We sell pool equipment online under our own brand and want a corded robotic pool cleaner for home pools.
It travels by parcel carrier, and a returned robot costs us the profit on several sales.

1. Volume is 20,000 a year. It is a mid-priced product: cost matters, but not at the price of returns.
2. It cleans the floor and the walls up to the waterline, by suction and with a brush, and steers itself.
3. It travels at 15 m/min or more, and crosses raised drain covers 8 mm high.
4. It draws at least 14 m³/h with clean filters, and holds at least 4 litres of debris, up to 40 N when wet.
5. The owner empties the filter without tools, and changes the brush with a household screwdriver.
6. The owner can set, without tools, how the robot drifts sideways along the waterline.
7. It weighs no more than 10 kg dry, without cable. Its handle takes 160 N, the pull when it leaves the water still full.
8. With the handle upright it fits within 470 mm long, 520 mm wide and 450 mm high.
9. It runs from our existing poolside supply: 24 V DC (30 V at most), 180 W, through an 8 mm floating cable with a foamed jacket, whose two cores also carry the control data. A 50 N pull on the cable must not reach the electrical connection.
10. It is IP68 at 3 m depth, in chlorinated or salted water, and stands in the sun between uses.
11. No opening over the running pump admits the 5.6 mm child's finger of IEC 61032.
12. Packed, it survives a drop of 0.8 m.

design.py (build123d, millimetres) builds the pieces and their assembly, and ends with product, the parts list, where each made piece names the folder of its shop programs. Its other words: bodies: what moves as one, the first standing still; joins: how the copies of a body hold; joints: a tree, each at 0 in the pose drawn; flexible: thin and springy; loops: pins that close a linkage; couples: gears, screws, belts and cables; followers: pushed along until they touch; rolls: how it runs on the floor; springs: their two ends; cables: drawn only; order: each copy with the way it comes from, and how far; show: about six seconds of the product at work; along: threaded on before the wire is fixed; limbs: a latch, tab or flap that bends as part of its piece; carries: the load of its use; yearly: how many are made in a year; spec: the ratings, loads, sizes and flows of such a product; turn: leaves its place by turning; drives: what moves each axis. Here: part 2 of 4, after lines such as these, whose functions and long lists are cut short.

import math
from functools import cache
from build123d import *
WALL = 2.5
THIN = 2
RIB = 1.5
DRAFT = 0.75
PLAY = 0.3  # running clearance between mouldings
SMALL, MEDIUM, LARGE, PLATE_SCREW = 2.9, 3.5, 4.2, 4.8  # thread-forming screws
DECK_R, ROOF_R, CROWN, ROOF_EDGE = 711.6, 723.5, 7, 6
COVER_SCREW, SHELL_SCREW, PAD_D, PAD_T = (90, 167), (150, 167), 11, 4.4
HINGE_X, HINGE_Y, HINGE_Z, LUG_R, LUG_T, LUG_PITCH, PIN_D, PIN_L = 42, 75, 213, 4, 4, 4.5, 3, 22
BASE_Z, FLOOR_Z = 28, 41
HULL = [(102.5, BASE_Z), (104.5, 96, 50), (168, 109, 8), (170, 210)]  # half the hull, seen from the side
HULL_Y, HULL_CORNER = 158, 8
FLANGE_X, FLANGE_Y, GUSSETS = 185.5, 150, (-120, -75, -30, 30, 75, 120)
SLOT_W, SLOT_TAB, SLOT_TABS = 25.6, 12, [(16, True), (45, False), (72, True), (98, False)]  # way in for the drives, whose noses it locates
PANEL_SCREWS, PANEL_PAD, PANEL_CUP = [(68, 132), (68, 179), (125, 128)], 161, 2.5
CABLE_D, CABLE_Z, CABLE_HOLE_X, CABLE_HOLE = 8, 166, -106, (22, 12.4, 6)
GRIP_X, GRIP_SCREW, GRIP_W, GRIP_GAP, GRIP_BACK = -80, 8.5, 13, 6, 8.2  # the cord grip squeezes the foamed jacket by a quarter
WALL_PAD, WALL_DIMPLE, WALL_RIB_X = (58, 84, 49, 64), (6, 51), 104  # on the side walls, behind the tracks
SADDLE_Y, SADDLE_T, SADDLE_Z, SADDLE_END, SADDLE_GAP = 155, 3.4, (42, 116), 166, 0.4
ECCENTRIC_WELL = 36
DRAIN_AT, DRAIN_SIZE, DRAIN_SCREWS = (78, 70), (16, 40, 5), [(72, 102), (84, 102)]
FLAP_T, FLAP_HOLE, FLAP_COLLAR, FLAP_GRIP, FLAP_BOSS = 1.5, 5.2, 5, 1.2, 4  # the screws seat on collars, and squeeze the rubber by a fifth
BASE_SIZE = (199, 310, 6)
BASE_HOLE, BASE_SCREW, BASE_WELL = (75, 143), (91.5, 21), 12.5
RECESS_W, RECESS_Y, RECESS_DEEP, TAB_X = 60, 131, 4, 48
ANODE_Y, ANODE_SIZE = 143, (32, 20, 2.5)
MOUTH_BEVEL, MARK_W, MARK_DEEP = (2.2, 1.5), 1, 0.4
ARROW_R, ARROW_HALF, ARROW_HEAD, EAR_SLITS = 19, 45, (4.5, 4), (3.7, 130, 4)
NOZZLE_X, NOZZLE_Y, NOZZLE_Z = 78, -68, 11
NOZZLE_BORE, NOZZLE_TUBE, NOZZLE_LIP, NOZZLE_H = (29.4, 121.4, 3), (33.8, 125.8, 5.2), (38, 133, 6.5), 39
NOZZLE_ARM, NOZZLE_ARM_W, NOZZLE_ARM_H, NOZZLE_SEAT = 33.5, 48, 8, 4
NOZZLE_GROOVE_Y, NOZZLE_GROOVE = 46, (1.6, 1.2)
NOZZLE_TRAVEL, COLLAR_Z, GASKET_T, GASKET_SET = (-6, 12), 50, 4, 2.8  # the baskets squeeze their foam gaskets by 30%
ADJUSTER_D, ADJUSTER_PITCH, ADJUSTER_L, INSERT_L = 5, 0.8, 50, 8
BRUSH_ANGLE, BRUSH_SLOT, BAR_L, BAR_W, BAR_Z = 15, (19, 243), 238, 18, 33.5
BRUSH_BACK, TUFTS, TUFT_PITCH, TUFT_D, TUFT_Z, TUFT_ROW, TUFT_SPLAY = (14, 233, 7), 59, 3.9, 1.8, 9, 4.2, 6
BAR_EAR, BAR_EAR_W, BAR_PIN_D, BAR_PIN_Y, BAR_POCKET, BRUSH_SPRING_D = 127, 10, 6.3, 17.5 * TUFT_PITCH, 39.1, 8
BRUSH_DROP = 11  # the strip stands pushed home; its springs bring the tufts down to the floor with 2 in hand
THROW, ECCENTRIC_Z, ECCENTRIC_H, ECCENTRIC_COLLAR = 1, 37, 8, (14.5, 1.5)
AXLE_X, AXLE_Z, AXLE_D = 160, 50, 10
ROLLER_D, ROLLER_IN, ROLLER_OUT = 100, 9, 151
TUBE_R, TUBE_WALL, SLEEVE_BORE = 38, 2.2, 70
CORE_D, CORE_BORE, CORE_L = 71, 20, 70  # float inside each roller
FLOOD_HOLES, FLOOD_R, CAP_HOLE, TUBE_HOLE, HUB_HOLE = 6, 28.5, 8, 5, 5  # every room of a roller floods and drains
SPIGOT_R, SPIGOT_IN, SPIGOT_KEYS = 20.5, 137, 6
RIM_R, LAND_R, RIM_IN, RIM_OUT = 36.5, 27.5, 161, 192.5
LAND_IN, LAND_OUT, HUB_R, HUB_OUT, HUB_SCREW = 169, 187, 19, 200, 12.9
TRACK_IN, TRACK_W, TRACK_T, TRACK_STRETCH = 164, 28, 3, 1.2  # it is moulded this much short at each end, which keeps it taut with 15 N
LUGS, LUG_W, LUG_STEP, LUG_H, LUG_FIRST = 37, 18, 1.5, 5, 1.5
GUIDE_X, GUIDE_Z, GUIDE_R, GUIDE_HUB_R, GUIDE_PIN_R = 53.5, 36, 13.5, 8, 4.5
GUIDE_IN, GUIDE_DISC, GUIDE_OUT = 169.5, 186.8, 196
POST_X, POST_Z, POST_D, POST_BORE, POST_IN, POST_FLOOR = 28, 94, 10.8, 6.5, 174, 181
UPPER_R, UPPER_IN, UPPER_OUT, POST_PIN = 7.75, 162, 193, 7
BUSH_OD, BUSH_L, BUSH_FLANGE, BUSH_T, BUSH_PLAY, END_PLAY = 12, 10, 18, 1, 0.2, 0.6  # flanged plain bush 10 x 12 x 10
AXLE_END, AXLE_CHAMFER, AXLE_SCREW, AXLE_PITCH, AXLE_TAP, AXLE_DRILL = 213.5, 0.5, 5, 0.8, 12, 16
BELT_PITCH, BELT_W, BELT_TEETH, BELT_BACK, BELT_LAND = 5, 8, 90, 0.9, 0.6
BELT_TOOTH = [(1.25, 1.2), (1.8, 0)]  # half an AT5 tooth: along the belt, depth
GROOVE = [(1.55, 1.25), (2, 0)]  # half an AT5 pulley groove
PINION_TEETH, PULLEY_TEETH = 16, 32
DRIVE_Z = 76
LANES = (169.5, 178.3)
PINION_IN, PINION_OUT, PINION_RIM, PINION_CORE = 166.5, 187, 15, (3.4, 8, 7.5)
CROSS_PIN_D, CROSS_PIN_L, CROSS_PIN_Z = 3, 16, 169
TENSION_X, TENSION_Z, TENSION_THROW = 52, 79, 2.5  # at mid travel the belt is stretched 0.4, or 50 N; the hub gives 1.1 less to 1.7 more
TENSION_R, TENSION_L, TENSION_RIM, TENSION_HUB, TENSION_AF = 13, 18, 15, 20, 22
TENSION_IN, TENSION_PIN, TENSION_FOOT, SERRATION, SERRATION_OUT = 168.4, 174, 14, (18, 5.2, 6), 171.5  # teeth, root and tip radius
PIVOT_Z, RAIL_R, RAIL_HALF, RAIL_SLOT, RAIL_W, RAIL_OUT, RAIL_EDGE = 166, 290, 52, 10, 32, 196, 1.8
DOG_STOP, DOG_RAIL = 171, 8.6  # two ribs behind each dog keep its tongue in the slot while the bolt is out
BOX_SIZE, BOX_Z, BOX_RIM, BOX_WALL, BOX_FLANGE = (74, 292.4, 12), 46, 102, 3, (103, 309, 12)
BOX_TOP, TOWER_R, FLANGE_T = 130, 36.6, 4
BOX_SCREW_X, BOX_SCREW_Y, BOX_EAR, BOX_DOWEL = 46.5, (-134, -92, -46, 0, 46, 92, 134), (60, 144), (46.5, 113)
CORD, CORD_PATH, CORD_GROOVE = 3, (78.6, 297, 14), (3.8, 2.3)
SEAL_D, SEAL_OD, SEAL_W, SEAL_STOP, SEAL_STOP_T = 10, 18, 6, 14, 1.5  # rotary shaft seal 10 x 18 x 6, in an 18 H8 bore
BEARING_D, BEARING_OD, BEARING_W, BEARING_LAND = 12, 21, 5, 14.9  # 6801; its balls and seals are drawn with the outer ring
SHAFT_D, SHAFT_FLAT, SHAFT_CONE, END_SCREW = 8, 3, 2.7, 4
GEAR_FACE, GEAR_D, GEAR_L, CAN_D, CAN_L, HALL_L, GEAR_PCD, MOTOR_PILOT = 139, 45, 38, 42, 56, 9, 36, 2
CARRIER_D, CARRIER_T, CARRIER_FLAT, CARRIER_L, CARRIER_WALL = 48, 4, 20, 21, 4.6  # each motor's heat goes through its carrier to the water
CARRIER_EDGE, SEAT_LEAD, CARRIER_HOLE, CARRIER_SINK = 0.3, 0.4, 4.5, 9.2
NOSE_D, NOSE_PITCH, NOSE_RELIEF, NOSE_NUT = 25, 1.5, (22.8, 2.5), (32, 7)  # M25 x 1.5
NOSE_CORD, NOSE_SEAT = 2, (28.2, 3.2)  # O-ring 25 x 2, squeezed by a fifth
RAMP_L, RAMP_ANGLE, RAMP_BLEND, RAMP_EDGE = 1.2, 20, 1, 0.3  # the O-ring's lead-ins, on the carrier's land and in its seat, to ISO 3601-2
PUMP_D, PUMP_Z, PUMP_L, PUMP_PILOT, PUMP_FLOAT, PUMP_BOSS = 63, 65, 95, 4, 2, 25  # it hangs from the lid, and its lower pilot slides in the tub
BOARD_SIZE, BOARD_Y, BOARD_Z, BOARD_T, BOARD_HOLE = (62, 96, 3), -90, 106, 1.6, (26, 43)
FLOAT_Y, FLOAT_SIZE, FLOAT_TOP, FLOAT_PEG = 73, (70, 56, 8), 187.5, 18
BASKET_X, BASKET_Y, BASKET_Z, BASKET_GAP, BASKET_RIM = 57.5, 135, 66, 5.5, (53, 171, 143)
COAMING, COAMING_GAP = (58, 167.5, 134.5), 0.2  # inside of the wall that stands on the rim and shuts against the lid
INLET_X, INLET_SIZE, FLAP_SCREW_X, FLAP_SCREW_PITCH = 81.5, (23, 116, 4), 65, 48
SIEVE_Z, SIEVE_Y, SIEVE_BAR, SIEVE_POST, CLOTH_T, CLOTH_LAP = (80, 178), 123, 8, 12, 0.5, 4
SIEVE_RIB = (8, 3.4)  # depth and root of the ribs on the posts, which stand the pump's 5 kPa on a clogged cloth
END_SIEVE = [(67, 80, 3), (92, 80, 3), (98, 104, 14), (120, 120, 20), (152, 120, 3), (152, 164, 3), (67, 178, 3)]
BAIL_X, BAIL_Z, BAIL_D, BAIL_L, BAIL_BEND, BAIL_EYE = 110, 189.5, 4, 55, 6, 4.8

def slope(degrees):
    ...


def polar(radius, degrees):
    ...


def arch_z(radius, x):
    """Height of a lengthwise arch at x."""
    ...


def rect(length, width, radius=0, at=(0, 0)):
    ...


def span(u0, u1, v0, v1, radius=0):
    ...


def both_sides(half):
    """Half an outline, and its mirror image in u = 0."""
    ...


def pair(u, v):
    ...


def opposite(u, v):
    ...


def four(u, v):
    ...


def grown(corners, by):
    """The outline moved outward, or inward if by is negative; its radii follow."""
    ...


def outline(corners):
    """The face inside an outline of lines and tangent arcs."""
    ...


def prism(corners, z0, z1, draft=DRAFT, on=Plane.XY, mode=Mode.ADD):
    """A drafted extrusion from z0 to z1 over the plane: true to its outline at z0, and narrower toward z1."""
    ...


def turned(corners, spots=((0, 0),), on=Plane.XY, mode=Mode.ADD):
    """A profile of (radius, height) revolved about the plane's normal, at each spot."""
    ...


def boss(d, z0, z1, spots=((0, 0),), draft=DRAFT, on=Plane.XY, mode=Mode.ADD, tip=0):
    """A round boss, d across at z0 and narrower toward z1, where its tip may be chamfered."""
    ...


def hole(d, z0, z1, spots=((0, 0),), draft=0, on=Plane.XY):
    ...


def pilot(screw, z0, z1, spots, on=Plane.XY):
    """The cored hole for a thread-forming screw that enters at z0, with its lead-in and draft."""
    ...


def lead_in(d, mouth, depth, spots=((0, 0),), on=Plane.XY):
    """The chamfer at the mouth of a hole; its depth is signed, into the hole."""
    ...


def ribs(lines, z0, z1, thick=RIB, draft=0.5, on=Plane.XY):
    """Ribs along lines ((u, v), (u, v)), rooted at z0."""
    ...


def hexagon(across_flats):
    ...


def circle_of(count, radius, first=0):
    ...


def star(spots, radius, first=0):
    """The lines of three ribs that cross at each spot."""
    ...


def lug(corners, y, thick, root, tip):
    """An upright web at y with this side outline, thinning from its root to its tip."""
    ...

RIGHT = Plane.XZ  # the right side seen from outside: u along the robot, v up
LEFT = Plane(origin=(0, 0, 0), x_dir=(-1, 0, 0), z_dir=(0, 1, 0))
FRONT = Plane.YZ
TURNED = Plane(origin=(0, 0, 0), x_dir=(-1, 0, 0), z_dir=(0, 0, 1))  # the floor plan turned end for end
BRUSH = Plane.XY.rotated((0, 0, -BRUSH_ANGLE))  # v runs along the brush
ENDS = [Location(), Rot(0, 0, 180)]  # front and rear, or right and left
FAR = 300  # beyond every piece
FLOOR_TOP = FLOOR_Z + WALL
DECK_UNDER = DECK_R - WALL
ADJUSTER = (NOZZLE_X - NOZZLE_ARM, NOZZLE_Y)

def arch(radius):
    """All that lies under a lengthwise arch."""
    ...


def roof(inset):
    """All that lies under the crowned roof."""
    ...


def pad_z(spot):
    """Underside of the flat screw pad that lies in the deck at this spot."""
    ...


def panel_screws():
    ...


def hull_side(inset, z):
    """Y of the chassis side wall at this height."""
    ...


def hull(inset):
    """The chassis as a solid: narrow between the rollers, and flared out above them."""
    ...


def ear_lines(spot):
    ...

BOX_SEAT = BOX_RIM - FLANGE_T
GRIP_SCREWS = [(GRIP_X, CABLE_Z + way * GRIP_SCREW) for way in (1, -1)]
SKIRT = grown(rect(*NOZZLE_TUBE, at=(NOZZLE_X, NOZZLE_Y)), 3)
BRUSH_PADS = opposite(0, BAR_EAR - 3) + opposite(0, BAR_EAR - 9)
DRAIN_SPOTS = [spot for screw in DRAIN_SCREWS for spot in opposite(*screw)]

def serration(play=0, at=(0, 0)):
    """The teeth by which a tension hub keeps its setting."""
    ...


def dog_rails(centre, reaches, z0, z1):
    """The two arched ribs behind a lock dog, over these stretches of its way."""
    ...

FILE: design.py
@cache
def saddles():
    """Cheeks that cradle the pulleys' spigots: they hold the axles for assembly, and take a tread or a fall off the side plates' posts."""
    (low, high), r, lean = SADDLE_Z, SPIGOT_R + SADDLE_GAP, 0.8
    side = [(HULL[0][0] - 1, high), (HULL[0][0] - 1, low), (AXLE_X - r - 2.5, low), (AXLE_X - r - 0.2, AXLE_Z - 3), (AXLE_X - r + 0.1, AXLE_Z + r, r - 0.4), (AXLE_X + 1, AXLE_Z + r, 10), (SADDLE_END - lean, AXLE_Z + r - 0.8), (SADDLE_END, high)]
    with BuildPart() as cheek:
        add(lug(side, SADDLE_Y, SADDLE_T, high, low))
        prism(rect(THIN + 0.8, 6.8, at=(WALL_RIB_X, SADDLE_Y + 1.4)), high, low, 0.55)
        add(hull(WALL / 2), mode=Mode.SUBTRACT)
    both = [cheek.part, mirror(cheek.part, Plane.XZ, mode=Mode.PRIVATE)]
    return [end * one for end in ENDS for one in both]


def make_chassis():
    guides, posts, pins, cups = pair(GUIDE_X, GUIDE_Z), pair(POST_X, POST_Z), pair(TENSION_X, TENSION_Z), pair(*PANEL_SCREWS[0])
    rail_in, rail_out = SLOT_W / 2 + 4, RAIL_HALF + RAIL_SLOT / 2
    with BuildPart() as chassis:
        add(hull(0) - hull(WALL))
        for end in (Plane.XY, TURNED):  # end flanges, with gussets under them
            with BuildPart():
                prism(span(HULL[2][0], FLANGE_X, -FLANGE_Y, FLANGE_Y, 1), 150, 200, 0, end)
                add(arch(DECK_UNDER - WALL), mode=Mode.SUBTRACT)
        gussets = [lug([(HULL[2][0] - 0.5, 128), (FLANGE_X - 2, 160), (FLANGE_X - 1.8, 170), (HULL[2][0] - 0.5, 170)], y, THIN, 171, 127) for y in GUSSETS]
        add([turn * gusset for turn in ENDS for gusset in gussets])
        add(arch(DECK_UNDER), mode=Mode.INTERSECT)
        add(saddles())
        prism(grown(rect(*BASE_SIZE), 0.6), BASE_Z, FLOOR_Z, 0.5, mode=Mode.SUBTRACT)  # pocket of the base plate
        prism(rect(2 * TAB_X + 1, 2 * FAR), BASE_Z, BASE_Z + WALL + PLAY, 2, mode=Mode.SUBTRACT)
        prism(rect(RECESS_W + 2 * WALL + 1, 2 * FAR), BASE_Z, BASE_Z + RECESS_DEEP + WALL + PLAY, 2, mode=Mode.SUBTRACT)
        for spot in (COVER_SCREW, SHELL_SCREW):  # ears for the shell
            boss(2 * MEDIUM + 1, pad_z(spot), pad_z(spot) - 13, four(*spot))
            ribs(ear_lines(spot), pad_z(spot), pad_z(spot) - 13, THIN + 0.6)
            pilot(MEDIUM, pad_z(spot), pad_z(spot) - 14, four(*spot))
        for side in (RIGHT, LEFT):
            boss(2 * GUIDE_PIN_R + 5, HULL_Y - 1, GUIDE_IN - 0.5, guides, on=side)  # sockets of the guide pins
            hole(2 * GUIDE_PIN_R - 0.15, GUIDE_IN, HULL_Y + 0.5, guides, 0.5, side)
            lead_in(2 * GUIDE_PIN_R - 0.15, GUIDE_IN - 0.5, -1, guides, side)
            for way in (1, -1):
                prism(span(way * WALL_PAD[0], way * WALL_PAD[1], *WALL_PAD[2:], 1.5), HULL_Y, HULL_Y + 1.3, 15, side)
            hole(WALL_DIMPLE[0], HULL_Y + 1, HULL_Y - 1, [(0, WALL_DIMPLE[1])], 5, side)
            # ribbed pins that carry the upper rollers, and with them the track, until the side plate goes on
            ribs(star(posts, UPPER_R), HULL_Y, UPPER_IN - PLAY, RIB + 0.3, on=side)
            ribs(star(posts, POST_D / 2 - PLAY), UPPER_IN - PLAY, POST_IN - PLAY, RIB + 0.2, on=side)
            boss(POST_PIN + 0.05, HULL_Y, POST_FLOOR, posts, 0.5, side, tip=0.4)
            pilot(SMALL, POST_FLOOR, POST_FLOOR - 14, posts, side)
            # serrated pins of the tension hubs
            ribs(star(pins, TENSION_FOOT), HULL_Y, TENSION_IN, RIB + 0.4, on=side)
            boss(2 * LARGE + 0.6, HULL_Y, TENSION_PIN, pins, 0.5, side, tip=0.4)
            for pin in pins:
                prism(serration(0.12, pin), HULL_Y, SERRATION_OUT, 0.5, side)
            pilot(LARGE, TENSION_PIN, HULL_Y, pins, side)
            add(side.location * dog_rails(PIVOT_Z - RAIL_R, [(rail_in, rail_out), (-rail_out, -rail_in)], HULL_Y + 1, DOG_STOP))
            boss(PAD_D - 1, HULL_Y + 0.5, PANEL_PAD, panel_screws(), on=side)
            boss(2 * LARGE + 4, HULL_Y + 0.5, PANEL_PAD + PANEL_CUP, cups, on=side)  # two cups locate the side panel
            hole(2 * LARGE - 0.2, PANEL_PAD, PANEL_PAD + PANEL_CUP, cups, -12, side)
            hole(LARGE + 0.4, HULL_Y - 3, PANEL_PAD, panel_screws(), on=side)
            prism([(-SLOT_W / 2, DRIVE_Z - SLOT_W / 2, SLOT_W / 2 - 0.3), (SLOT_W / 2, DRIVE_Z - SLOT_W / 2, SLOT_W / 2 - 0.3), (SLOT_W / 2, FAR), (-SLOT_W / 2, FAR)], HULL_Y - 5, FAR, 0, side, Mode.SUBTRACT)
        prism(rect(*CABLE_HOLE, at=(CABLE_HOLE_X, CABLE_Z)), HULL_Y - 5, FAR, 0, RIGHT, Mode.SUBTRACT)
        hole(MEDIUM + 0.5, HULL_Y - 3, HULL_Y + 3, GRIP_SCREWS, on=RIGHT)
        # the floor
        boss(13, FLOOR_TOP, BOX_SEAT, four(*BOX_EAR))  # towers of the motor box
        hole(9, FLOOR_Z, BOX_SEAT - 13, four(*BOX_EAR), DRAFT)
        pilot(LARGE, BOX_SEAT, BOX_SEAT - 14, four(*BOX_EAR))
        boss(ECCENTRIC_WELL + 2 * WALL, FLOOR_TOP, BOX_Z)  # collar round the eccentric
        hole(ECCENTRIC_WELL, FLOOR_Z, BOX_Z, draft=DRAFT)
        boss(ADJUSTER_D + 6, FLOOR_TOP, FLOOR_TOP + INSERT_L + 1, opposite(*ADJUSTER))
        hole(ADJUSTER_D + 1, FLOOR_TOP + 1, FAR, opposite(*ADJUSTER))
        hole(ADJUSTER_D + 0.3, FLOOR_Z, FLOOR_TOP + 1, opposite(*ADJUSTER))
        boss(2 * PLATE_SCREW, FLOOR_Z, BASE_Z + 6.5, opposite(*BASE_SCREW))
        boss(2 * PLATE_SCREW, FLOOR_TOP, FLOOR_TOP + 6, opposite(*BASE_SCREW))
        pilot(PLATE_SCREW, BASE_Z + 6.5, FLOOR_TOP + 6, opposite(*BASE_SCREW))
        hole(LARGE + 0.4, FLOOR_Z, FLOOR_TOP, four(*BASE_HOLE))
        boss(2 * SMALL + 0.5, FLOOR_TOP, FLOOR_TOP + FLAP_BOSS, DRAIN_SPOTS)
        boss(FLAP_COLLAR, FLOOR_Z, FLOOR_Z - FLAP_GRIP, DRAIN_SPOTS)
        pilot(SMALL, FLOOR_Z - FLAP_GRIP, FLOOR_TOP + FLAP_BOSS, DRAIN_SPOTS)
        ribs([((x - 4, y), (x + 4, y)) for x, y in BRUSH_PADS], FLOOR_Z, BAR_Z + WALL + PLAY, THIN, on=BRUSH)
        for plan in (Plane.XY, TURNED):
            prism(SKIRT, FLOOR_TOP, COLLAR_Z, on=plan)  # collar that guides the nozzle
            prism(grown(rect(*NOZZLE_TUBE, at=(NOZZLE_X, NOZZLE_Y)), PLAY + 0.05), FLOOR_Z, COLLAR_Z, 0.5, plan, Mode.SUBTRACT)
            prism(rect(*DRAIN_SIZE, at=DRAIN_AT), FLOOR_Z, FLOOR_TOP, 0, plan, Mode.SUBTRACT)
    return chassis.part


SLOT_HALF, SLOT_TOP = SLOT_W / 2 - 0.2, arch_z(DECK_UNDER, SLOT_W / 2) - DRIVE_Z - 0.3


def make_slot_cover():
    with BuildPart() as cover:
        prism(span(-SLOT_HALF, SLOT_HALF, 4, SLOT_TOP), 0, WALL, 0)
        hole(NOSE_D + 0.4, 0, WALL)
        add(dog_rails(PIVOT_Z - RAIL_R - DRIVE_Z, [(0.3 - SLOT_HALF, SLOT_HALF - 0.3)], WALL, DOG_STOP - hull_side(WALL, PIVOT_Z)))
        for side in (1, -1):  # tabs that straddle the chassis wall
            for v, outer in SLOT_TABS:
                face, way = (WALL, 1) if outer else (0, -1)
                prism(span(side * (SLOT_HALF - 4), side * SLOT_HALF, v, v + SLOT_TAB), face, face + way * 0.1, 0)
                prism(span(side * (SLOT_HALF - 4), side * (SLOT_HALF + 3), v, v + SLOT_TAB), face + way * 0.1, face + way * (RIB + 0.1), 0)
    return cover.part


def make_grommet():  # oblong, as the cable crosses the chassis wall at a slant
    with BuildPart() as grommet:
        prism(rect(*CABLE_HOLE), 0, -WALL, 0)
        for face, way in ((0, 1), (-WALL, -1)):
            prism(grown(rect(*CABLE_HOLE), 1.2), face, face + way * RIB, 20)
        prism(grown(rect(*CABLE_HOLE), -THIN), RIB, -WALL - RIB, 0, mode=Mode.SUBTRACT)
    return grommet.part


def make_cord_grip():
    back, screws, half = GRIP_BACK + 3, opposite(0, GRIP_SCREW), CABLE_D / 2 + 1.3
    with BuildPart() as grip:
        prism(rect(GRIP_W, 2 * (GRIP_SCREW + MEDIUM + 0.8), 4), back, GRIP_BACK)
        boss(2 * MEDIUM + 1, GRIP_BACK, 0, screws)
        ribs([pair(GRIP_W / 2 - 0.5, v) for v in (half, -half)], GRIP_BACK, 0, RIB + 0.3)
        ribs([((u, -half), (u, half)) for u in (GRIP_W / 2 - 2.5, 2.5 - GRIP_W / 2)], GRIP_BACK, GRIP_GAP, 2.8, 20)  # teeth
        pilot(MEDIUM, 0, back, screws)
    return grip.part


def gasket_outlines():
    return [grown(rect(*NOZZLE_TUBE), by) for by in (4.4, 0.5)]


def make_basket_gasket():
    outside, window = gasket_outlines()
    with BuildPart() as gasket:
        prism(outside, 0, GASKET_T, 0)
        prism(window, 0, GASKET_T, 0, mode=Mode.SUBTRACT)
    return gasket.part


def nozzle_arm():
    """The nozzle's triangular bracket, round the adjusting screw at its tip."""
    wall = -NOZZLE_TUBE[0] / 2 + 1
    return [(wall, -NOZZLE_ARM_W / 2 - 0.7), (wall, NOZZLE_ARM_W / 2 + 0.7), (-NOZZLE_ARM - 13.8, 0, 8.2)]


@cache
def base_dents(by):
    """The recesses and screw wells of the base plate, grown by this much."""
    with BuildPart() as dents:
        for plan in (Plane.XY, TURNED):
            prism(grown(span(-RECESS_W / 2, RECESS_W / 2, RECESS_Y, HULL_Y + 10, 5), by), BASE_Z, BASE_Z + RECESS_DEEP + by, 8, plan)
        boss(BASE_WELL + 1.3 * by, BASE_Z, BASE_Z + RECESS_DEEP + by, opposite(*BASE_SCREW), 2)
    return dents.part


@cache
def mouth_bevel():
    """The bevel round a nozzle's opening in the base plate."""
    wide, deep = MOUTH_BEVEL
    with BuildPart() as bevel:
        for corners, play in ((rect(*NOZZLE_TUBE), PLAY + 0.1), (nozzle_arm(), 1)):
            prism(grown(corners, play + wide), BASE_Z, BASE_Z + deep * 1.1, math.degrees(math.atan(wide / deep)))
    return bevel.part


def turning_arrow():
    """The double arrow round an adjusting screw."""
    reach, wide = math.degrees(ARROW_HEAD[0] / ARROW_R), ARROW_HEAD[1]
    with BuildPart() as arrow:
        turned(span(ARROW_R - MARK_W / 2, ARROW_R + MARK_W / 2, BASE_Z, BASE_Z + MARK_DEEP))
        prism([(0, 0), *(polar(FAR, 180 + way * (ARROW_HALF + 1)) for way in (-1, 1))], BASE_Z, FLOOR_Z, 0, mode=Mode.INTERSECT)
        for way in (1, -1):
            neck = 180 + way * ARROW_HALF
            prism([polar(ARROW_R - wide / 2, neck), polar(ARROW_R + wide / 2, neck), polar(ARROW_R, neck + way * reach)], BASE_Z, BASE_Z + MARK_DEEP, 0)
    return arrow.part

def make_base_plate():
    top = BASE_Z + WALL
    with BuildPart() as base:
        prism(rect(*BASE_SIZE), BASE_Z, FLOOR_Z - 4)
        prism(grown(rect(*BASE_SIZE), -THIN), top, FLOOR_Z, -DRAFT, mode=Mode.SUBTRACT)
        prism(rect(2 * TAB_X, 2 * HULL_Y, 1), BASE_Z, top)
        with BuildPart():
            add(base_dents(WALL))
            prism(rect(BASE_SIZE[0] - 0.4, BASE_SIZE[1] - 0.4), BASE_Z, FLOOR_Z, mode=Mode.INTERSECT)
        add(base_dents(0), mode=Mode.SUBTRACT)
        hole(PLATE_SCREW + 0.4, BASE_Z, FLOOR_Z, opposite(*BASE_SCREW))
        boss(2 * LARGE + 0.4, top, FLOOR_Z, four(*BASE_HOLE))
        pilot(LARGE, FLOOR_Z, BASE_Z, four(*BASE_HOLE))
        hole(LARGE + 0.3, BASE_Z, BASE_Z + 1.5, four(*BASE_HOLE))
        boss(2 * MEDIUM + 0.4, top + RECESS_DEEP, FLOOR_Z, [(0, -ANODE_Y)])
        pilot(MEDIUM, BASE_Z + RECESS_DEEP, FLOOR_Z, [(0, -ANODE_Y)])
        for plan in (Plane.XY, TURNED):  # nozzle guides, with the openings for their brackets
            at = plan.shift_origin(plan.from_local_coords((NOZZLE_X, NOZZLE_Y)))
            prism(grown(rect(*NOZZLE_TUBE), PLAY + 1.8), top, FLOOR_Z, 0.5, at)
            prism(span(0, BASE_SIZE[0] / 2 - NOZZLE_X - 1, -NOZZLE_TUBE[1] / 2 + 2, NOZZLE_TUBE[1] / 2 - 2), top, FLOOR_Z - 4, 0.5, at)
            prism(grown(rect(*NOZZLE_TUBE), PLAY + 0.1), BASE_Z, FLOOR_Z, 0.5, at, Mode.SUBTRACT)
            prism(grown(nozzle_arm(), 1), BASE_Z, FLOOR_Z, 0.5, at, Mode.SUBTRACT)
            add([at.location * mouth_bevel(), plan.location * Pos(*ADJUSTER) * turning_arrow()], mode=Mode.SUBTRACT)
            ribs([((x, y), (x, 120)) for x, y in ((55, 30), (92, 34))] + [((-10, -128), (-10, -92)), ((20, -128), (20, -20))], top, FLOOR_Z - 5, on=plan)
        prism(rect(*BRUSH_SLOT), BASE_Z, FLOOR_Z, 0, BRUSH, Mode.SUBTRACT)
        for way in (1, -1):  # guides of the brush bar's ears
            near, far = way * (BRUSH_SLOT[1] / 2), way * (BAR_EAR + 0.5)
            for side in (1, -1):
                prism([(side * 3.4, top), (side * (BAR_EAR_W / 2 + PLAY + 1.6), top), (side * (BAR_EAR_W / 2 + PLAY + 1.5), BAR_Z + 3), (side * (BAR_EAR_W / 2 + PLAY), BAR_Z + 3), (side * (BAR_EAR_W / 2 + PLAY - 0.05), BAR_Z - 0.1), (side * 3.5, BAR_Z - 0.1)], -near, -far, 0, Plane(origin=(0, 0, 0), x_dir=BRUSH.x_dir, z_dir=-BRUSH.y_dir))
            prism(rect(6, 2, at=(0, way * (BAR_EAR - 1))), BASE_Z, top, 0, BRUSH, Mode.SUBTRACT)
            for slit in pair(EAR_SLITS[0], way * EAR_SLITS[1]):
                prism(rect(MARK_W, EAR_SLITS[2], at=slit), BASE_Z, BASE_Z + MARK_DEEP, 0, BRUSH, Mode.SUBTRACT)
    return base.part


def make_nozzle():
    screw = [(-NOZZLE_ARM, 0)]
    with BuildPart() as nozzle:
        prism(rect(*NOZZLE_LIP), WALL, 0, 2)
        fillet(nozzle.faces().sort_by(Axis.Z)[0].edges(), 1)
        prism(rect(*NOZZLE_TUBE), WALL, NOZZLE_H, 0.5)
        prism(nozzle_arm(), 0, NOZZLE_ARM_H)
        with BuildPart(mode=Mode.SUBTRACT):  # pockets of the bracket
            prism(grown(nozzle_arm(), -WALL), 0, NOZZLE_ARM_H - THIN)
            split(bisect_by=Plane.YZ.offset(-NOZZLE_LIP[0] / 2 + 1), keep=Keep.BOTTOM)
            hole(14, 0, NOZZLE_ARM_H, screw, -DRAFT)
            prism(rect(2 * FAR, RIB), 0, NOZZLE_ARM_H, -0.5, mode=Mode.SUBTRACT)
        boss(14, NOZZLE_ARM_H, BASE_Z - NOZZLE_Z + 0.5, screw)
        hole(2 * ADJUSTER_D + 0.6, 0, NOZZLE_SEAT, screw, DRAFT)
        hole(2 * ADJUSTER_D, NOZZLE_SEAT + WALL, NOZZLE_H, screw, -0.5)
        hole(ADJUSTER_D + 0.5, 0, NOZZLE_H, screw)
        prism(rect(*NOZZLE_BORE), 0, NOZZLE_H, 0.5, mode=Mode.SUBTRACT)
        for y in (NOZZLE_GROOVE_Y, -NOZZLE_GROOVE_Y):
            prism(rect(*NOZZLE_GROOVE, at=(-NOZZLE_TUBE[0] / 2, y)), WALL, NOZZLE_H, -0.5, mode=Mode.SUBTRACT)
    return nozzle.part


BAR_PINS, TUFT_ROOT = opposite(0, BAR_PIN_Y), BAR_Z - BRUSH_BACK[2]
BAR_PIN_TIP = TUFT_ROOT - BRUSH_DROP
RING_Z = ECCENTRIC_Z + ECCENTRIC_COLLAR[1]  # underside of the eccentric's bearing


def make_brush_bar():
    top, yoke, cheek = BAR_Z + WALL, BEARING_OD / 2 + 0.05, RING_Z + BEARING_W + 1
    with BuildPart() as bar:
        prism(rect(BAR_W, BAR_L, 1.5), top, BASE_Z + 1)
        prism(rect(BRUSH_BACK[0] + 2 * PLAY, BRUSH_BACK[1] + 2 * PLAY), BAR_Z, BASE_Z, -DRAFT, mode=Mode.SUBTRACT)
        prism(rect(BAR_EAR_W, 2 * BAR_EAR, 1), top, BAR_Z, 0)
        for way in (1, -1):  # the yoke, between whose cheeks the eccentric's bearing rolls
            with BuildPart():
                prism(span(-6, 6, way * (yoke - 1), way * (yoke + WALL + 0.3)), top, cheek)
                prism(both_sides([(yoke, top), (yoke + 0.07, cheek - 1), (yoke + 1, cheek)]), -BAR_W, BAR_W, 0, FRONT, Mode.SUBTRACT)
        boss(BRUSH_SPRING_D + 4.4, top, BAR_POCKET + RIB, BAR_PINS)  # pockets of the springs, and the pins on which the strip slides
        hole(BRUSH_SPRING_D + 0.8, BAR_Z, BAR_POCKET, BAR_PINS, DRAFT)
        boss(BAR_PIN_D, BAR_POCKET, BAR_PIN_TIP, BAR_PINS, 0.5, tip=0.3)
        pilot(SMALL, BAR_PIN_TIP, BAR_PIN_TIP + 9, BAR_PINS)
        hole(SMALL, BAR_POCKET + RIB, BAR_PIN_TIP + 13, BAR_PINS, DRAFT)
    return bar.part


def make_brush_strip():
    root, bore = TUFT_ROOT + 0.5, BAR_PIN_D + 0.1
    with BuildPart() as strip:
        prism(rect(*BRUSH_BACK[:2]), TUFT_ROOT, BAR_Z, 0)
        hole(bore, TUFT_ROOT, BAR_Z, BAR_PINS[:1])  # one pin drives the strip, and the other has a slot
        prism(rect(bore, bore + 1, bore / 2 - 0.05, BAR_PINS[1]), TUFT_ROOT, BAR_Z, 0, mode=Mode.SUBTRACT)
        tufts = []
        for row in (-1, 0, 1):
            with BuildPart(mode=Mode.PRIVATE) as tuft:
                with Locations(Location((row * TUFT_ROW, 0, root), (0, -row * TUFT_SPLAY, 0))):
                    Cylinder(TUFT_D / 2, root - TUFT_Z, align=(Align.CENTER, Align.CENTER, Align.MAX))
            places = GridLocations(0, TUFT_PITCH, 1, TUFTS).local_locations
            tufts += [place * tuft.part for place in places if row or abs(abs(place.position.Y) - BAR_PIN_Y) > TUFT_PITCH]
        add(tufts)
    return strip.part


def make_anode():
    with BuildPart() as anode:
        Box(*ANODE_SIZE, align=(Align.CENTER, Align.CENTER, Align.MAX))
        hole(MEDIUM + 0.5, -ANODE_SIZE[2], 0)
    return anode.part


def drain_flap_outline():
    return span(DRAIN_AT[0] - 12, DRAIN_AT[0] + 12, DRAIN_AT[1] - 25, DRAIN_SCREWS[0][1] + 6, 3)


def make_drain_flap():
    with BuildPart() as flap:
        prism(drain_flap_outline(), 0, FLAP_T, 0)
        hole(FLAP_HOLE, 0, FLAP_T, DRAIN_SCREWS)
    return flap.part


# ---------------------------------------------------------------- filter baskets

BASKET_LEAN = 0.5
BAY_PITCH = (2 * SIEVE_Y + SIEVE_POST) / 3
BAYS, RIB_TIP = (-BAY_PITCH, 0, BAY_PITCH), BASKET_X + THIN + SIEVE_RIB[0]
FLAP_SCREWS = [(FLAP_SCREW_X, NOZZLE_Y + k * FLAP_SCREW_PITCH) for k in (-1, 0, 1)]
# inside faces of the basket's three flat walls, with their normals into the basket
SIEVE_WALL = Plane(origin=(BASKET_X + THIN, 0, BASKET_Z), x_dir=(0, 1, 0), z_dir=(1, 0, slope(BASKET_LEAN)))
SIEVE_ENDS = [Plane(origin=(0, side * (BASKET_Y - THIN), BASKET_Z), x_dir=(1, 0, 0), z_dir=(0, -side, slope(BASKET_LEAN))) for side in (1, -1)]


@cache
def basket_body(inset):
    side = grown(both_sides(HULL), -BASKET_GAP - inset)
    with BuildPart() as body:
        prism(side, -FAR, FAR, 0, RIGHT)
        prism(span(BASKET_X + inset, FAR, inset - BASKET_Y, BASKET_Y - inset, 6 - inset), BASKET_Z, FAR, -BASKET_LEAN, mode=Mode.INTERSECT)
        if inset:
            split(bisect_by=Plane.XY.offset(BASKET_Z + inset))
    return body.part


def sieve_panes():
    high = (SIEVE_Z[1] - SIEVE_Z[0] - SIEVE_BAR) / 2
    return [rect(BAY_PITCH - SIEVE_POST, high, 3, (y, z - BASKET_Z)) for y in BAYS for z in (SIEVE_Z[0] + high / 2, SIEVE_Z[1] - high / 2)]


def end_pane(side=1):
    return [(x, side * (z - BASKET_Z), r) for x, z, r in END_SIEVE]


def make_basket():
    with BuildPart() as basket:
        add(basket_body(0) & arch(DECK_R + 1))
        with BuildPart():  # rim that seals on the deck
            prism(span(*BASKET_RIM[:2], -BASKET_RIM[2], BASKET_RIM[2], 6), 150, 200, 0)
            add(arch(DECK_R + THIN) - arch(DECK_R), mode=Mode.INTERSECT)
        add(basket_body(THIN), mode=Mode.SUBTRACT)
        for pane in sieve_panes():
            prism(pane, -THIN - 1, 1, 0, SIEVE_WALL, Mode.SUBTRACT)
        with BuildPart():
            ribs([((BASKET_X - THIN, y), (RIB_TIP, y)) for y in (-BAY_PITCH / 2, BAY_PITCH / 2)], BASKET_Z + THIN / 2, SIEVE_Z[1] + 10, SIEVE_RIB[1])
            add(basket_body(THIN / 2), mode=Mode.INTERSECT)
        for side, end in zip((1, -1), SIEVE_ENDS):
            with BuildPart(mode=Mode.SUBTRACT):
                prism(end_pane(side), -THIN - 1, 1, 0, end)
                prism(span(0, FAR, side * (123 - BASKET_Z), side * (123 + SIEVE_BAR - BASKET_Z)), -5, 5, 0, end, Mode.SUBTRACT)
        with BuildPart():  # coaming: it keeps the suction in, and the shut lid holds the basket down by it
            room = span(*COAMING[:2], -COAMING[2], COAMING[2], 4)
            prism(grown(room, THIN + 0.4), 170, HINGE_Z, BASKET_LEAN)
            prism(room, 170, HINGE_Z, -BASKET_LEAN, mode=Mode.SUBTRACT)
            add(roof(WALL + COAMING_GAP) - arch(DECK_R + THIN / 2), mode=Mode.INTERSECT)
        hole(BAIL_EYE, -FAR, FAR, [(BAIL_X, BAIL_Z)], on=RIGHT)
        prism(SKIRT, BASKET_Z, COLLAR_Z + GASKET_SET, 0.5)  # skirt that seals on the gasket round the nozzle
        prism(grown(SKIRT, -THIN - 0.1), BASKET_Z, COLLAR_Z, -0.5, mode=Mode.SUBTRACT)
        prism(rect(*INLET_SIZE, at=(INLET_X, NOZZLE_Y)), BASKET_Z, BASKET_Z + THIN, 0, mode=Mode.SUBTRACT)
        boss(2 * SMALL + 0.4, BASKET_Z, BASKET_Z - FLAP_BOSS, FLAP_SCREWS)
        boss(FLAP_COLLAR, BASKET_Z + THIN, BASKET_Z + THIN + FLAP_GRIP, FLAP_SCREWS)
        pilot(SMALL, BASKET_Z + THIN + FLAP_GRIP, BASKET_Z - FLAP_BOSS, FLAP_SCREWS)
    return basket.part


def long_cloth_outline():
    half = (BAY_PITCH - SIEVE_POST) / 2
    return grown(span(-half, half, SIEVE_Z[0] - BASKET_Z, SIEVE_Z[1] - BASKET_Z, 1), CLOTH_LAP)


def end_cloth_outline():
    return grown(end_pane(), CLOTH_LAP - 0.5)


def inlet_flap_outline():
    corners = span(FLAP_SCREW_X - 4.6, INLET_X + INLET_SIZE[0] / 2 + 3, NOZZLE_Y - INLET_SIZE[1] / 2 - 4, NOZZLE_Y + INLET_SIZE[1] / 2 + 4, 3)
    back, (high, low) = corners[0][0], (side * (SIEVE_RIB[1] / 2 + 0.5) - BAY_PITCH / 2 for side in (1, -1))
    return [*corners, (back, high, 1), (RIB_TIP + 0.5, high, 1), (RIB_TIP + 0.5, low, 1), (back, low, 1)]  # notched round the basket's rib


def make_long_cloth():
    with BuildPart() as cloth:
        prism(long_cloth_outline(), 0, CLOTH_T, 0)
    return cloth.part


def make_end_cloth():
    with BuildPart() as cloth:
        prism(end_cloth_outline(), 0, CLOTH_T, 0)
    return cloth.part


def make_inlet_flap():
    with BuildPart() as flap:
        prism(inlet_flap_outline(), 0, FLAP_T, 0)
        hole(FLAP_HOLE, 0, FLAP_T, FLAP_SCREWS)
    return flap.part


BAIL_Y, BAIL_TIP = COAMING[2] - BAIL_BEND + 1, COAMING[2] + 7


def make_bail():
    with BuildPart() as bail:
        with BuildLine() as path:
            FilletPolyline((0, -BAIL_TIP), (0, -BAIL_Y), (BAIL_L, -BAIL_Y), (BAIL_L, BAIL_Y), (0, BAIL_Y), (0, BAIL_TIP), radius=BAIL_BEND)
        with BuildSketch(Plane.XZ.offset(BAIL_TIP)):
            Circle(BAIL_D / 2)
        sweep(path=path.line)
    return bail.part


# ---------------------------------------------------------------- rollers, pulleys, belts and tracks

BELT_MID = (LANES[0] + LANES[1] + BELT_W) / 2


def pitch_r(teeth):
    return teeth * BELT_PITCH / (2 * math.pi)


def tooth_lean(z):
    """What the draft adds to a pulley's teeth at this height: they have their true size between the two belts, and are within 0.08 of it under each."""
    return (BELT_MID - z) * slope(0.5)


def toothed(teeth, z0, z1):
    """The teeth of an AT5 pulley, with a groove on +X."""
    half = [(u, -BELT_LAND - depth) for u, depth in GROOVE]
    groove = [(-u, h) for u, h in half[::-1]] + half
    return prism(grown([polar(pitch_r(teeth) + h, 360 * (k + u / BELT_PITCH) / teeth) for k in range(teeth) for u, h in groove], tooth_lean(z0)), z0, z1, 0.5)


def tube_r(z):
    """Outside of the roller tube, which tapers toward its closed end."""
    return TUBE_R - (z - ROLLER_IN) * slope(0.55)


def spokes(count, r0, r1, first=0):
    return [(polar(r0, first + 360 * k / count), polar(r1, first + 360 * k / count)) for k in range(count)]


SPIGOT_TIP = SPIGOT_R - (LAND_IN - WALL - SPIGOT_IN) * slope(0.5)
SPIGOT_KEY_W = 3.6


def make_roller_tube():
    end, under, floor = ROLLER_OUT, ROLLER_OUT - WALL, CORE_END
    mouth = SPIGOT_TIP + (end - SPIGOT_IN) * slope(0.5)
    with BuildPart() as tube:
        turned([(TUBE_R, ROLLER_IN), (tube_r(end), end, 1.5), (mouth - 0.04, end, 0.6), (SPIGOT_TIP - 0.04, SPIGOT_IN), (SPIGOT_TIP - 4, SPIGOT_IN), (SPIGOT_TIP - 4, floor), (SPIGOT_TIP + TUBE_WALL - 0.1, floor), (mouth + TUBE_WALL, under, 1), (tube_r(under) - TUBE_WALL, under, 1), (TUBE_R - TUBE_WALL, ROLLER_IN)])
        ribs(spokes(SPIGOT_KEYS, SPIGOT_TIP - 3, SPIGOT_TIP + 1), SPIGOT_IN, end - 3, SPIGOT_KEY_W - 0.3)  # driving keys
        hole(TUBE_HOLE, under, end, circle_of(FLOOD_HOLES, FLOOD_R))
    return tube.part


def make_foam_sleeve():
    with BuildPart() as sleeve:
        with BuildSketch(Plane.XY.offset(ROLLER_IN)):
            Circle(ROLLER_D / 2)
            Circle(SLEEVE_BORE / 2, mode=Mode.SUBTRACT)
        extrude(amount=ROLLER_OUT - ROLLER_IN)
    return sleeve.part


CORE_END = SPIGOT_IN - THIN


def make_roller_float():
    with BuildPart() as core:
        with BuildSketch(Plane.XY.offset(CORE_END)):
            Circle(CORE_D / 2)
            Circle(CORE_BORE / 2, mode=Mode.SUBTRACT)
        extrude(amount=-CORE_L)
    return core.part


CENTRE_WASHER = 2
CAP_HUB = CENTRE_WASHER / 2 + 0.15 + BUSH_T


def make_roller_cap():
    face, lip, hub, seat = ROLLER_IN - THIN, ROLLER_IN + 10, BUSH_OD / 2 + 3, TUBE_R - TUBE_WALL + 0.04
    with BuildPart() as cap:
        turned([(BUSH_OD / 2 + 0.04, CAP_HUB, 0.3), (hub - 0.1, CAP_HUB), (hub, face, 0.8), (TUBE_R - 0.1, face, 1), (TUBE_R, ROLLER_IN), (seat, ROLLER_IN), (tube_r(lip) - TUBE_WALL + 0.04, lip, 0.6), (seat - THIN, lip), (seat - THIN - 0.1, ROLLER_IN + 0.2, 0.8), (hub, ROLLER_IN + 0.2, 0.8), (hub - 0.1, CAP_HUB + BUSH_L - BUSH_T), (BUSH_OD / 2 - 0.045, CAP_HUB + BUSH_L - BUSH_T)])
        ribs(spokes(6, hub - 1, seat - 1.2), ROLLER_IN, CAP_HUB + BUSH_L - BUSH_T - 0.3, 1.3)
        hole(CAP_HOLE, face, lip, circle_of(FLOOD_HOLES, FLOOD_R, 180 / FLOOD_HOLES))
    return cap.part


PULLEY_TIP = pitch_r(PULLEY_TEETH) - BELT_LAND + tooth_lean(RIM_OUT)  # at its outer end
PULLEY_ROOT = PULLEY_TIP - GROOVE[0][1]
PULLEY_CORE = RIM_OUT - 12  # the screw bosses are cored from behind up to here


def make_pulley():
    step, screws = LAND_IN - WALL, opposite(HUB_SCREW, 0)
    with BuildPart() as pulley:
        turned([(0, SPIGOT_IN), (SPIGOT_TIP, SPIGOT_IN, 0.6), (SPIGOT_R, step, 0.8), (LAND_R - WALL, step, 0.8), (LAND_R - WALL + 0.1, RIM_IN), (RIM_R, RIM_IN, 0.6), (RIM_R, RIM_IN + WALL, 0.6), (LAND_R + 0.05, RIM_IN + WALL), (LAND_R - 0.05, LAND_IN, 0.5), (0, LAND_IN)])
        toothed(PULLEY_TEETH, LAND_IN, RIM_OUT)
        hole(2 * (SPIGOT_R - WALL), SPIGOT_IN, step, draft=0.5)
        hole(2 * (PULLEY_ROOT - THIN), RIM_OUT, LAND_IN, draft=DRAFT)
        boss(2 * SMALL + 0.9, LAND_IN, RIM_OUT, screws, 0.5)
        ribs([((x, 0), (math.copysign(PULLEY_ROOT - 1, x), 0)) for x, _ in screws], LAND_IN, RIM_OUT - 1, RIB + 0.3)
        pilot(SMALL, RIM_OUT, RIM_OUT - 10, screws)
        hole(SMALL + 0.3, step, PULLEY_CORE, screws, DRAFT)
        hole(AXLE_D + 2, step, LAND_IN)
        hole(HUB_HOLE + 1, step, LAND_IN, circle_of(4, HUB_SCREW + 1, 45))  # flood holes
        for k in range(SPIGOT_KEYS // 2):  # key slots
            prism(rect(4 * SPIGOT_R, SPIGOT_KEY_W), SPIGOT_IN, ROLLER_OUT - 2, 0.5, Plane.XY.rotated((0, 0, 360 * k / SPIGOT_KEYS)), Mode.SUBTRACT)
    return pulley.part


def make_pulley_flange():
    face, hub, inner = RIM_OUT + WALL, BUSH_OD / 2 + WALL, HUB_OUT - BUSH_L - 1.5
    with BuildPart() as flange:
        turned([(BUSH_OD / 2, inner), (hub - 0.05, inner, 0.5), (hub, RIM_OUT), (PULLEY_TIP + 0.02, RIM_OUT), (PULLEY_TIP + 0.12, LAND_OUT), (LAND_R - 0.05, LAND_OUT, 0.5), (LAND_R + 0.05, RIM_OUT), (RIM_R, RIM_OUT, 0.6), (RIM_R - 0.1, face + 0.8, 1.8), (RIM_R - 5, face, 8), (HUB_R, face, 1), (HUB_R - 0.3, HUB_OUT, 1), (HUB_R - 2.2, HUB_OUT, 0.6), (HUB_R - WALL, face, 0.5), (hub, face, 0.5), (hub - 0.1, HUB_OUT), (BUSH_OD / 2, HUB_OUT, 0.3)])
        ribs(spokes(PULLEY_TEETH // 2, PULLEY_ROOT + 0.15, LAND_R - 1), RIM_OUT, LAND_OUT, 2.4)  # keys in the pulley's grooves
        hole(SMALL + 0.3, inner, HUB_OUT, opposite(HUB_SCREW, 0))
        hole(HUB_HOLE, inner, HUB_OUT, opposite(0, HUB_SCREW))  # flood holes
    return flange.part


PIN_SLOT = rect(CROSS_PIN_D + 0.25, CROSS_PIN_L + 0.6, 1)


def make_pinion():
    bore, waist = SHAFT_D / 2 + 0.05, (PINION_IN + PINION_OUT) / 2
    mouth = bore + (waist - PINION_IN) * slope(0.55)
    with BuildPart() as pinion:
        turned([(0, PINION_IN), (PINION_RIM, PINION_IN, 0.5), (PINION_RIM, PINION_IN + 1.6), (pitch_r(PINION_TEETH), PINION_IN + THIN), (0, PINION_IN + THIN)])
        toothed(PINION_TEETH, PINION_IN + THIN, PINION_OUT)
        for spot in circle_of(*PINION_CORE[1:]):  # cored out, but not into the cross pin's slot
            hole(PINION_CORE[0], PINION_OUT, PINION_IN + THIN if abs(spot[0]) > CROSS_PIN_D else CROSS_PIN_Z + 3.5, [spot], 0.5)
        turned([(0, PINION_IN), (mouth, PINION_IN), (bore, waist), (mouth, PINION_OUT), (0, PINION_OUT)], mode=Mode.SUBTRACT)
        prism(PIN_SLOT, PINION_IN, CROSS_PIN_Z + CROSS_PIN_D / 2 + 0.2, mode=Mode.SUBTRACT)  # takes the shaft's cross pin
    return pinion.part


def make_pinion_flange():
    with BuildPart() as flange:
        turned([(END_SCREW / 2 + 0.15, PINION_OUT), (pitch_r(PINION_TEETH), PINION_OUT), (PINION_RIM, PINION_OUT + 0.5), (PINION_RIM, PINION_OUT + THIN, 0.5), (END_SCREW / 2 + 0.15, PINION_OUT + THIN)])
    return flange.part


TENSION_OUT = BELT_MID + TENSION_L / 2 + 0.3


def make_tension_roller():
    half, bore, lean = TENSION_L / 2, TENSION_HUB / 2 + 0.2, TENSION_L / 4 * slope(0.55)
    near, far = -0.2, 1.3  # the rim keeps its belt from the other one; the roller is turned over for the outer lane
    with BuildPart() as roller:
        turned([(bore + 2 * lean, -half, 0.4), (TENSION_R - lean, -half, 0.6), (TENSION_R + lean, near), (TENSION_RIM, near, 0.4), (TENSION_RIM, far, 0.4), (TENSION_R + lean, far), (TENSION_R - lean, half, 0.6), (bore + 2 * lean, half, 0.4), (bore, 0)])
    return roller.part


def make_tension_hub():  # drawn on its pin
    journal, web = [(TENSION_THROW, 0)], TENSION_PIN + WALL
    with BuildPart() as hub:
        boss(TENSION_HUB + 0.15, TENSION_OUT, TENSION_IN + 0.2, journal, 0.5, tip=0.4)
        with Locations(*journal):
            prism(hexagon(TENSION_AF), TENSION_OUT, TENSION_OUT + WALL)
        hole(TENSION_HUB - 2 * THIN, TENSION_OUT + WALL, web, journal, DRAFT)
        prism(serration(0.12), TENSION_IN, SERRATION_OUT + 0.2, 0.5, mode=Mode.SUBTRACT)
        hole(2 * LARGE + 0.5, SERRATION_OUT, TENSION_PIN, draft=0.5)
        hole(LARGE + 0.3, TENSION_PIN, web)
        hole(2.8, TENSION_IN, TENSION_PIN + 0.5, [polar(9.1, k * 28) for k in (-1, 0, 1)], DRAFT)  # core out its thick side
    return hub.part


def pin_r(z):
    return GUIDE_PIN_R - (GUIDE_OUT + 0.5 - z) * slope(0.5)


def make_guide_roller():
    disc = GUIDE_DISC + WALL
    with BuildPart() as roller:
        turned([(pin_r(GUIDE_IN) + PLAY, GUIDE_IN), (GUIDE_HUB_R - 0.4, GUIDE_IN, 0.6), (GUIDE_HUB_R - 0.2, GUIDE_DISC, 0.6), (GUIDE_R, GUIDE_DISC, 0.6), (GUIDE_R, disc, 0.6), (GUIDE_HUB_R, disc, 1), (GUIDE_HUB_R - 0.2, GUIDE_OUT, 1), (pin_r(GUIDE_OUT) + PLAY, GUIDE_OUT, 0.5)])
    return roller.part


def make_upper_roller():
    bore, lean = POST_D / 2 + PLAY - 0.05, (UPPER_OUT - UPPER_IN) * slope(0.5)
    with BuildPart() as roller:
        turned([(bore - lean, UPPER_IN), (UPPER_R - lean / 2, UPPER_IN, 0.6), (UPPER_R + lean / 2, UPPER_OUT, 0.8), (bore, UPPER_OUT, 0.8)])
    return roller.part


def make_axle():  # too long for the lathe, so tapped for screws and not grooved for rings
    r, core = AXLE_D / 2, (AXLE_SCREW - AXLE_PITCH) / 2
    half = [(r, AXLE_END - AXLE_CHAMFER), (r - AXLE_CHAMFER, AXLE_END), (AXLE_SCREW / 2 + 0.25, AXLE_END), (AXLE_SCREW / 2, AXLE_END - 0.25), (AXLE_SCREW / 2, AXLE_END - AXLE_TAP), (core, AXLE_END - AXLE_TAP), (core, AXLE_END - AXLE_DRILL), (0, AXLE_END - AXLE_DRILL - core * slope(31))]
    with BuildPart() as axle:
        turned([*((r, -z) for r, z in half[::-1]), *half])
    return axle.part


def loop_round(wheels):
    """A taut loop round wheels (u, v, radius), anticlockwise: its length, and place(s, h), the point s along it and h outside it.
    A wheel with a negative radius presses on its back."""
    ways = [math.atan2(b[1] - a[1], b[0] - a[0]) - math.pi / 2 - math.asin((b[2] - a[2]) / math.dist(a[:2], b[:2])) for a, b in zip(wheels, wheels[1:] + wheels[:1])]
    legs = []
    for a, b, way, onward in zip(wheels, wheels[1:] + wheels[:1], ways, ways[1:] + ways[:1]):
        legs.append((math.sqrt(math.dist(a[:2], b[:2]) ** 2 - (b[2] - a[2]) ** 2), a, way, False))
        legs.append((abs(b[2]) * ((onward - way) * math.copysign(1, b[2]) % math.tau), b, way, True))
    length = sum(leg[0] for leg in legs)

    def place(s, h):
        s %= length
        for run, (u, v, r), way, wrapped in legs:
            if s <= run + 1e-9:
                way, s = (way + s / r, 0) if wrapped else (way, s)
                return u + (r + h) * math.cos(way) - s * math.sin(way), v + (r + h) * math.sin(way) + s * math.cos(way)
            s -= run

    return length, place, [leg[0] for leg in legs]


def loop_face(wheels, h):
    """The face inside such a loop, h outside it."""
    _, place, runs = loop_round(wheels)
    with BuildSketch() as inside:
        with BuildLine():
            for k, run in enumerate(runs):
                start = sum(runs[:k])
                if k % 2:
                    ThreePointArc(place(start, h), place(start + run / 2, h), place(start + run, h))
                else:
                    Line(place(start, h), place(start + run, h))
        make_face()
    return inside.face()


TRACK_WHEELS = [(TRACK_STRETCH - AXLE_X, AXLE_Z, LAND_R), (AXLE_X - TRACK_STRETCH, AXLE_Z, LAND_R), (POST_X, POST_Z, UPPER_R), (-POST_X, POST_Z, UPPER_R)]
BELT_WHEELS = [(0, DRIVE_Z, pitch_r(PINION_TEETH)), (AXLE_X, AXLE_Z, pitch_r(PULLEY_TEETH)), (TENSION_X + TENSION_THROW, TENSION_Z, -TENSION_R - BELT_BACK)]


def make_track():
    length, place, _ = loop_round([(u, v, r + TRACK_T) for u, v, r in TRACK_WHEELS])
    with BuildPart() as track:
        with BuildSketch(Plane.XY.offset(TRACK_IN)):
            with BuildLine():
                for k in range(LUGS):
                    s = AXLE_X - TRACK_STRETCH + LUG_FIRST + k * length / LUGS
                    a, b, middle = (Vector(*place(s + u, 0)) for u in (-LUG_W / 2, LUG_W / 2, 0))
                    out = Vector((b - a).Y, (a - b).X).normalized()
                    Line(a, a + out * LUG_STEP)
                    ThreePointArc(a + out * LUG_STEP, middle + out * (LUG_H - 0.1), b + out * LUG_STEP)
                    Polyline(b + out * LUG_STEP, b, place(s + length / LUGS - LUG_W / 2, 0))
            make_face()
            add(loop_face(TRACK_WHEELS, 0), mode=Mode.SUBTRACT)
        extrude(amount=TRACK_W)
    return track.part


def belt_phase():
    """Where along the belt a tooth lies in the pinion's rearmost groove, the teeth's pitch as laid, and the pulley's turn to match."""
    length, place, runs = loop_round(BELT_WHEELS)
    pitch, r = length / BELT_TEETH, BELT_WHEELS[0][2]
    u, v = place(0, 0)
    first = -r * (math.atan2(v - DRIVE_Z, u) % math.tau - math.pi)
    u, v = place(first + pitch * round((runs[0] + runs[1] / 2 - first) / pitch), 0)
    return first, pitch, math.degrees(math.atan2(v - AXLE_Z, u - AXLE_X))


def make_belt():
    _, place, _ = loop_round(BELT_WHEELS)
    first, pitch, _ = belt_phase()
    half = [(u, -BELT_LAND - depth) for u, depth in BELT_TOOTH]
    tooth = [(-u, h) for u, h in half[::-1]] + half
    with BuildPart() as belt:
        with BuildSketch(Plane.XY.offset(-BELT_W / 2)):
            add(loop_face(BELT_WHEELS, BELT_BACK))
            add(outline([place(first + k * pitch + u, h) for k in range(BELT_TEETH) for u, h in tooth]), mode=Mode.SUBTRACT)
        extrude(amount=BELT_W)
    return belt.part


# ---------------------------------------------------------------- motor box and pump

BOX_FLOOR = BOX_Z + BOX_WALL
PUMP_TOP = PUMP_Z + PUMP_L
LID_FLANGE = BOX_RIM + FLANGE_T - 0.5
GEAR_LAND = GEAR_FACE + CARRIER_T
GEAR_PAD = GEAR_LAND + CARRIER_WALL
TOWER_TOP = PUMP_TOP + CARRIER_T + BOX_WALL
LOWER_SEAT = BOX_Z + SEAL_STOP_T
LOWER_MOUTH = LOWER_SEAT + 2 * SEAL_W + 0.5
CARRIER_SEAT = CARRIER_L - SEAL_STOP_T  # the seals stop here, and the bearing at BEARING_SEAT
BEARING_SEAT = MOTOR_PILOT + BEARING_W
RAMP_RISE = RAMP_L * slope(RAMP_ANGLE)
BOX_SCREWS = [spot for y in BOX_SCREW_Y for spot in pair(BOX_SCREW_X, y)]
GEAR_SCREWS = [polar(GEAR_PCD / 2, 45 + 90 * k) for k in range(4)]
BOARD_HOLES = four(*BOARD_HOLE)
POST_CORE = BOX_TOP - 11  # the board's posts are cored from outside down to here
FLOAT_PEGS = pair(FLOAT_PEG, 0)


def at_drive(side):
    return side.shift_origin((0, 0, DRIVE_Z))


@cache
def tub_body(inset):
    with BuildPart() as body:
        prism(grown(rect(*BOX_SIZE), -inset), BOX_Z + inset, BOX_RIM + inset, -DRAFT)
        fillet(body.faces().sort_by(Axis.Z)[0].edges(), 5 - inset)
    return body.part

LAND_W, LAND_FOOT, LAND_STOCK = CARRIER_D + 1, DRIVE_Z - CARRIER_FLAT - 0.1, 0.8  # pads inside the tub, milled square for the carriers
SEAT_STOCK = 0.4  # a side, in the seat of the lower seals


def carrier_hole(on):
    """The hole for a carrier's nose with the seat of its O-ring, from the motor's face on this plane."""
    outside, r = CARRIER_T + CARRIER_WALL, NOSE_SEAT[0] / 2
    floor, mouth = outside - NOSE_SEAT[1], r + RAMP_RISE
    hole(NOSE_D + 0.1, CARRIER_T - 2, outside, on=on)
    turned([(0, floor), (r, floor), (r, outside - RAMP_L, RAMP_BLEND), (mouth, outside, RAMP_EDGE), (mouth + 1, outside), (mouth + 1, outside + 1), (0, outside + 1)], on=on, mode=Mode.SUBTRACT)


@cache
def moulded_tub():
    with BuildPart() as tub:
        add(tub_body(0))
        prism(rect(*BOX_FLANGE), BOX_RIM, BOX_SEAT)
        for y in (BOX_EAR[1], -BOX_EAR[1]):  # ears that stand on the chassis
            prism(rect(2 * BOX_EAR[0] + 12, 12, 5.9, (0, y)), BOX_RIM, BOX_SEAT)
        hole(LARGE + 0.4, BOX_SEAT, BOX_RIM, four(*BOX_EAR))
        boss(2 * MEDIUM + 0.8, BOX_SEAT, BOX_SEAT - 8, BOX_SCREWS)
        pilot(MEDIUM, BOX_RIM, BOX_SEAT - 6, BOX_SCREWS)
        hole(3.1, BOX_RIM, BOX_SEAT, opposite(*BOX_DOWEL))
        for side in (RIGHT, LEFT):  # pads of the carriers' nuts
            boss(NOSE_NUT[0] + 8, BOX_SIZE[1] / 2 - 1, GEAR_PAD, on=at_drive(side))
        add(tub_body(BOX_WALL), mode=Mode.SUBTRACT)
        with BuildPart(mode=Mode.SUBTRACT):  # groove of the cord
            prism(grown(rect(*CORD_PATH), CORD_GROOVE[0] / 2), BOX_RIM, BOX_RIM - CORD_GROOVE[1], 2)
            prism(grown(rect(*CORD_PATH), -CORD_GROOVE[0] / 2), BOX_RIM, BOX_RIM - CORD_GROOVE[1], -2, mode=Mode.SUBTRACT)
        for way in (1, -1):  # lands, and two ribs under each carrier's flat, which take the torque
            prism(span(-LAND_W / 2, LAND_W / 2, way * (GEAR_LAND - LAND_STOCK), way * (GEAR_LAND + 2)), BOX_FLOOR, BOX_SEAT, 0.55)
            ribs([((x, way * (GEAR_FACE + 0.3)), (x, way * GEAR_LAND)) for x, _ in pair(CARRIER_D / 4 - 0.5, 0)], BOX_FLOOR, LAND_FOOT, BOX_WALL)
        for side in (RIGHT, LEFT):
            carrier_hole(at_drive(side).offset(GEAR_FACE))
        boss(PUMP_BOSS + 0.5, BOX_FLOOR, PUMP_Z - PUMP_FLOAT)  # takes the lower seals, from inside, and the pump motor's lower pilot
        hole(BEARING_OD + 0.1, LOWER_MOUTH + 0.5, PUMP_Z, draft=-0.5)
        lead_in(BEARING_OD + 0.1, PUMP_Z - PUMP_FLOAT, -0.6)
        lead_in(SEAL_OD, LOWER_MOUTH + 0.5, -0.5)
        hole(SEAL_OD - 2 * SEAT_STOCK, LOWER_SEAT, PUMP_Z, draft=-0.5)
        hole(SEAL_STOP, BOX_Z, LOWER_SEAT)
    return tub.part


def make_motor_tub():
    with BuildPart() as tub:
        add(moulded_tub())
        for way in (1, -1):
            prism(span(-LAND_W / 2, LAND_W / 2, way * (GEAR_LAND - LAND_STOCK - 1), way * GEAR_LAND), LAND_FOOT, BOX_RIM, 0, mode=Mode.SUBTRACT)
        hole(SEAL_OD, LOWER_SEAT, PUMP_Z)
    return tub.part


def make_seal_carrier():
    """It stands on a motor's face, holds the shaft's two seals and a drive's bearing, and its nose and nut stand in the water."""
    r, nose, (neck, wide), relief = CARRIER_D / 2, NOSE_D / 2, NOSE_RELIEF, CARRIER_T + CARRIER_WALL
    with BuildPart() as carrier:
        turned([(0, 0), (r - CARRIER_EDGE, 0), (r, CARRIER_EDGE), (r, CARRIER_T - CARRIER_EDGE), (r - CARRIER_EDGE, CARRIER_T), (nose, CARRIER_T), (nose, relief - RAMP_L, RAMP_BLEND), (nose - RAMP_RISE, relief), (neck / 2, relief), (neck / 2, relief + wide), (nose, relief + wide), (nose, CARRIER_L - 1), (nose - 1, CARRIER_L), (0, CARRIER_L)])
        hole(SEAL_STOP, 0, CARRIER_L)
        hole(SEAL_OD, 0, CARRIER_SEAT)
        lead_in(SEAL_OD, BEARING_SEAT, SEAT_LEAD)
        hole(BEARING_OD, 0, BEARING_SEAT)
        lead_in(BEARING_OD, 0, SEAT_LEAD)
        hole(CARRIER_HOLE, 0, CARRIER_T, GEAR_SCREWS)
        lead_in(CARRIER_HOLE, CARRIER_T, (CARRIER_HOLE - CARRIER_SINK) / 2, GEAR_SCREWS)
        split(bisect_by=Plane.XZ.offset(CARRIER_FLAT), keep=Keep.BOTTOM)
    return carrier.part
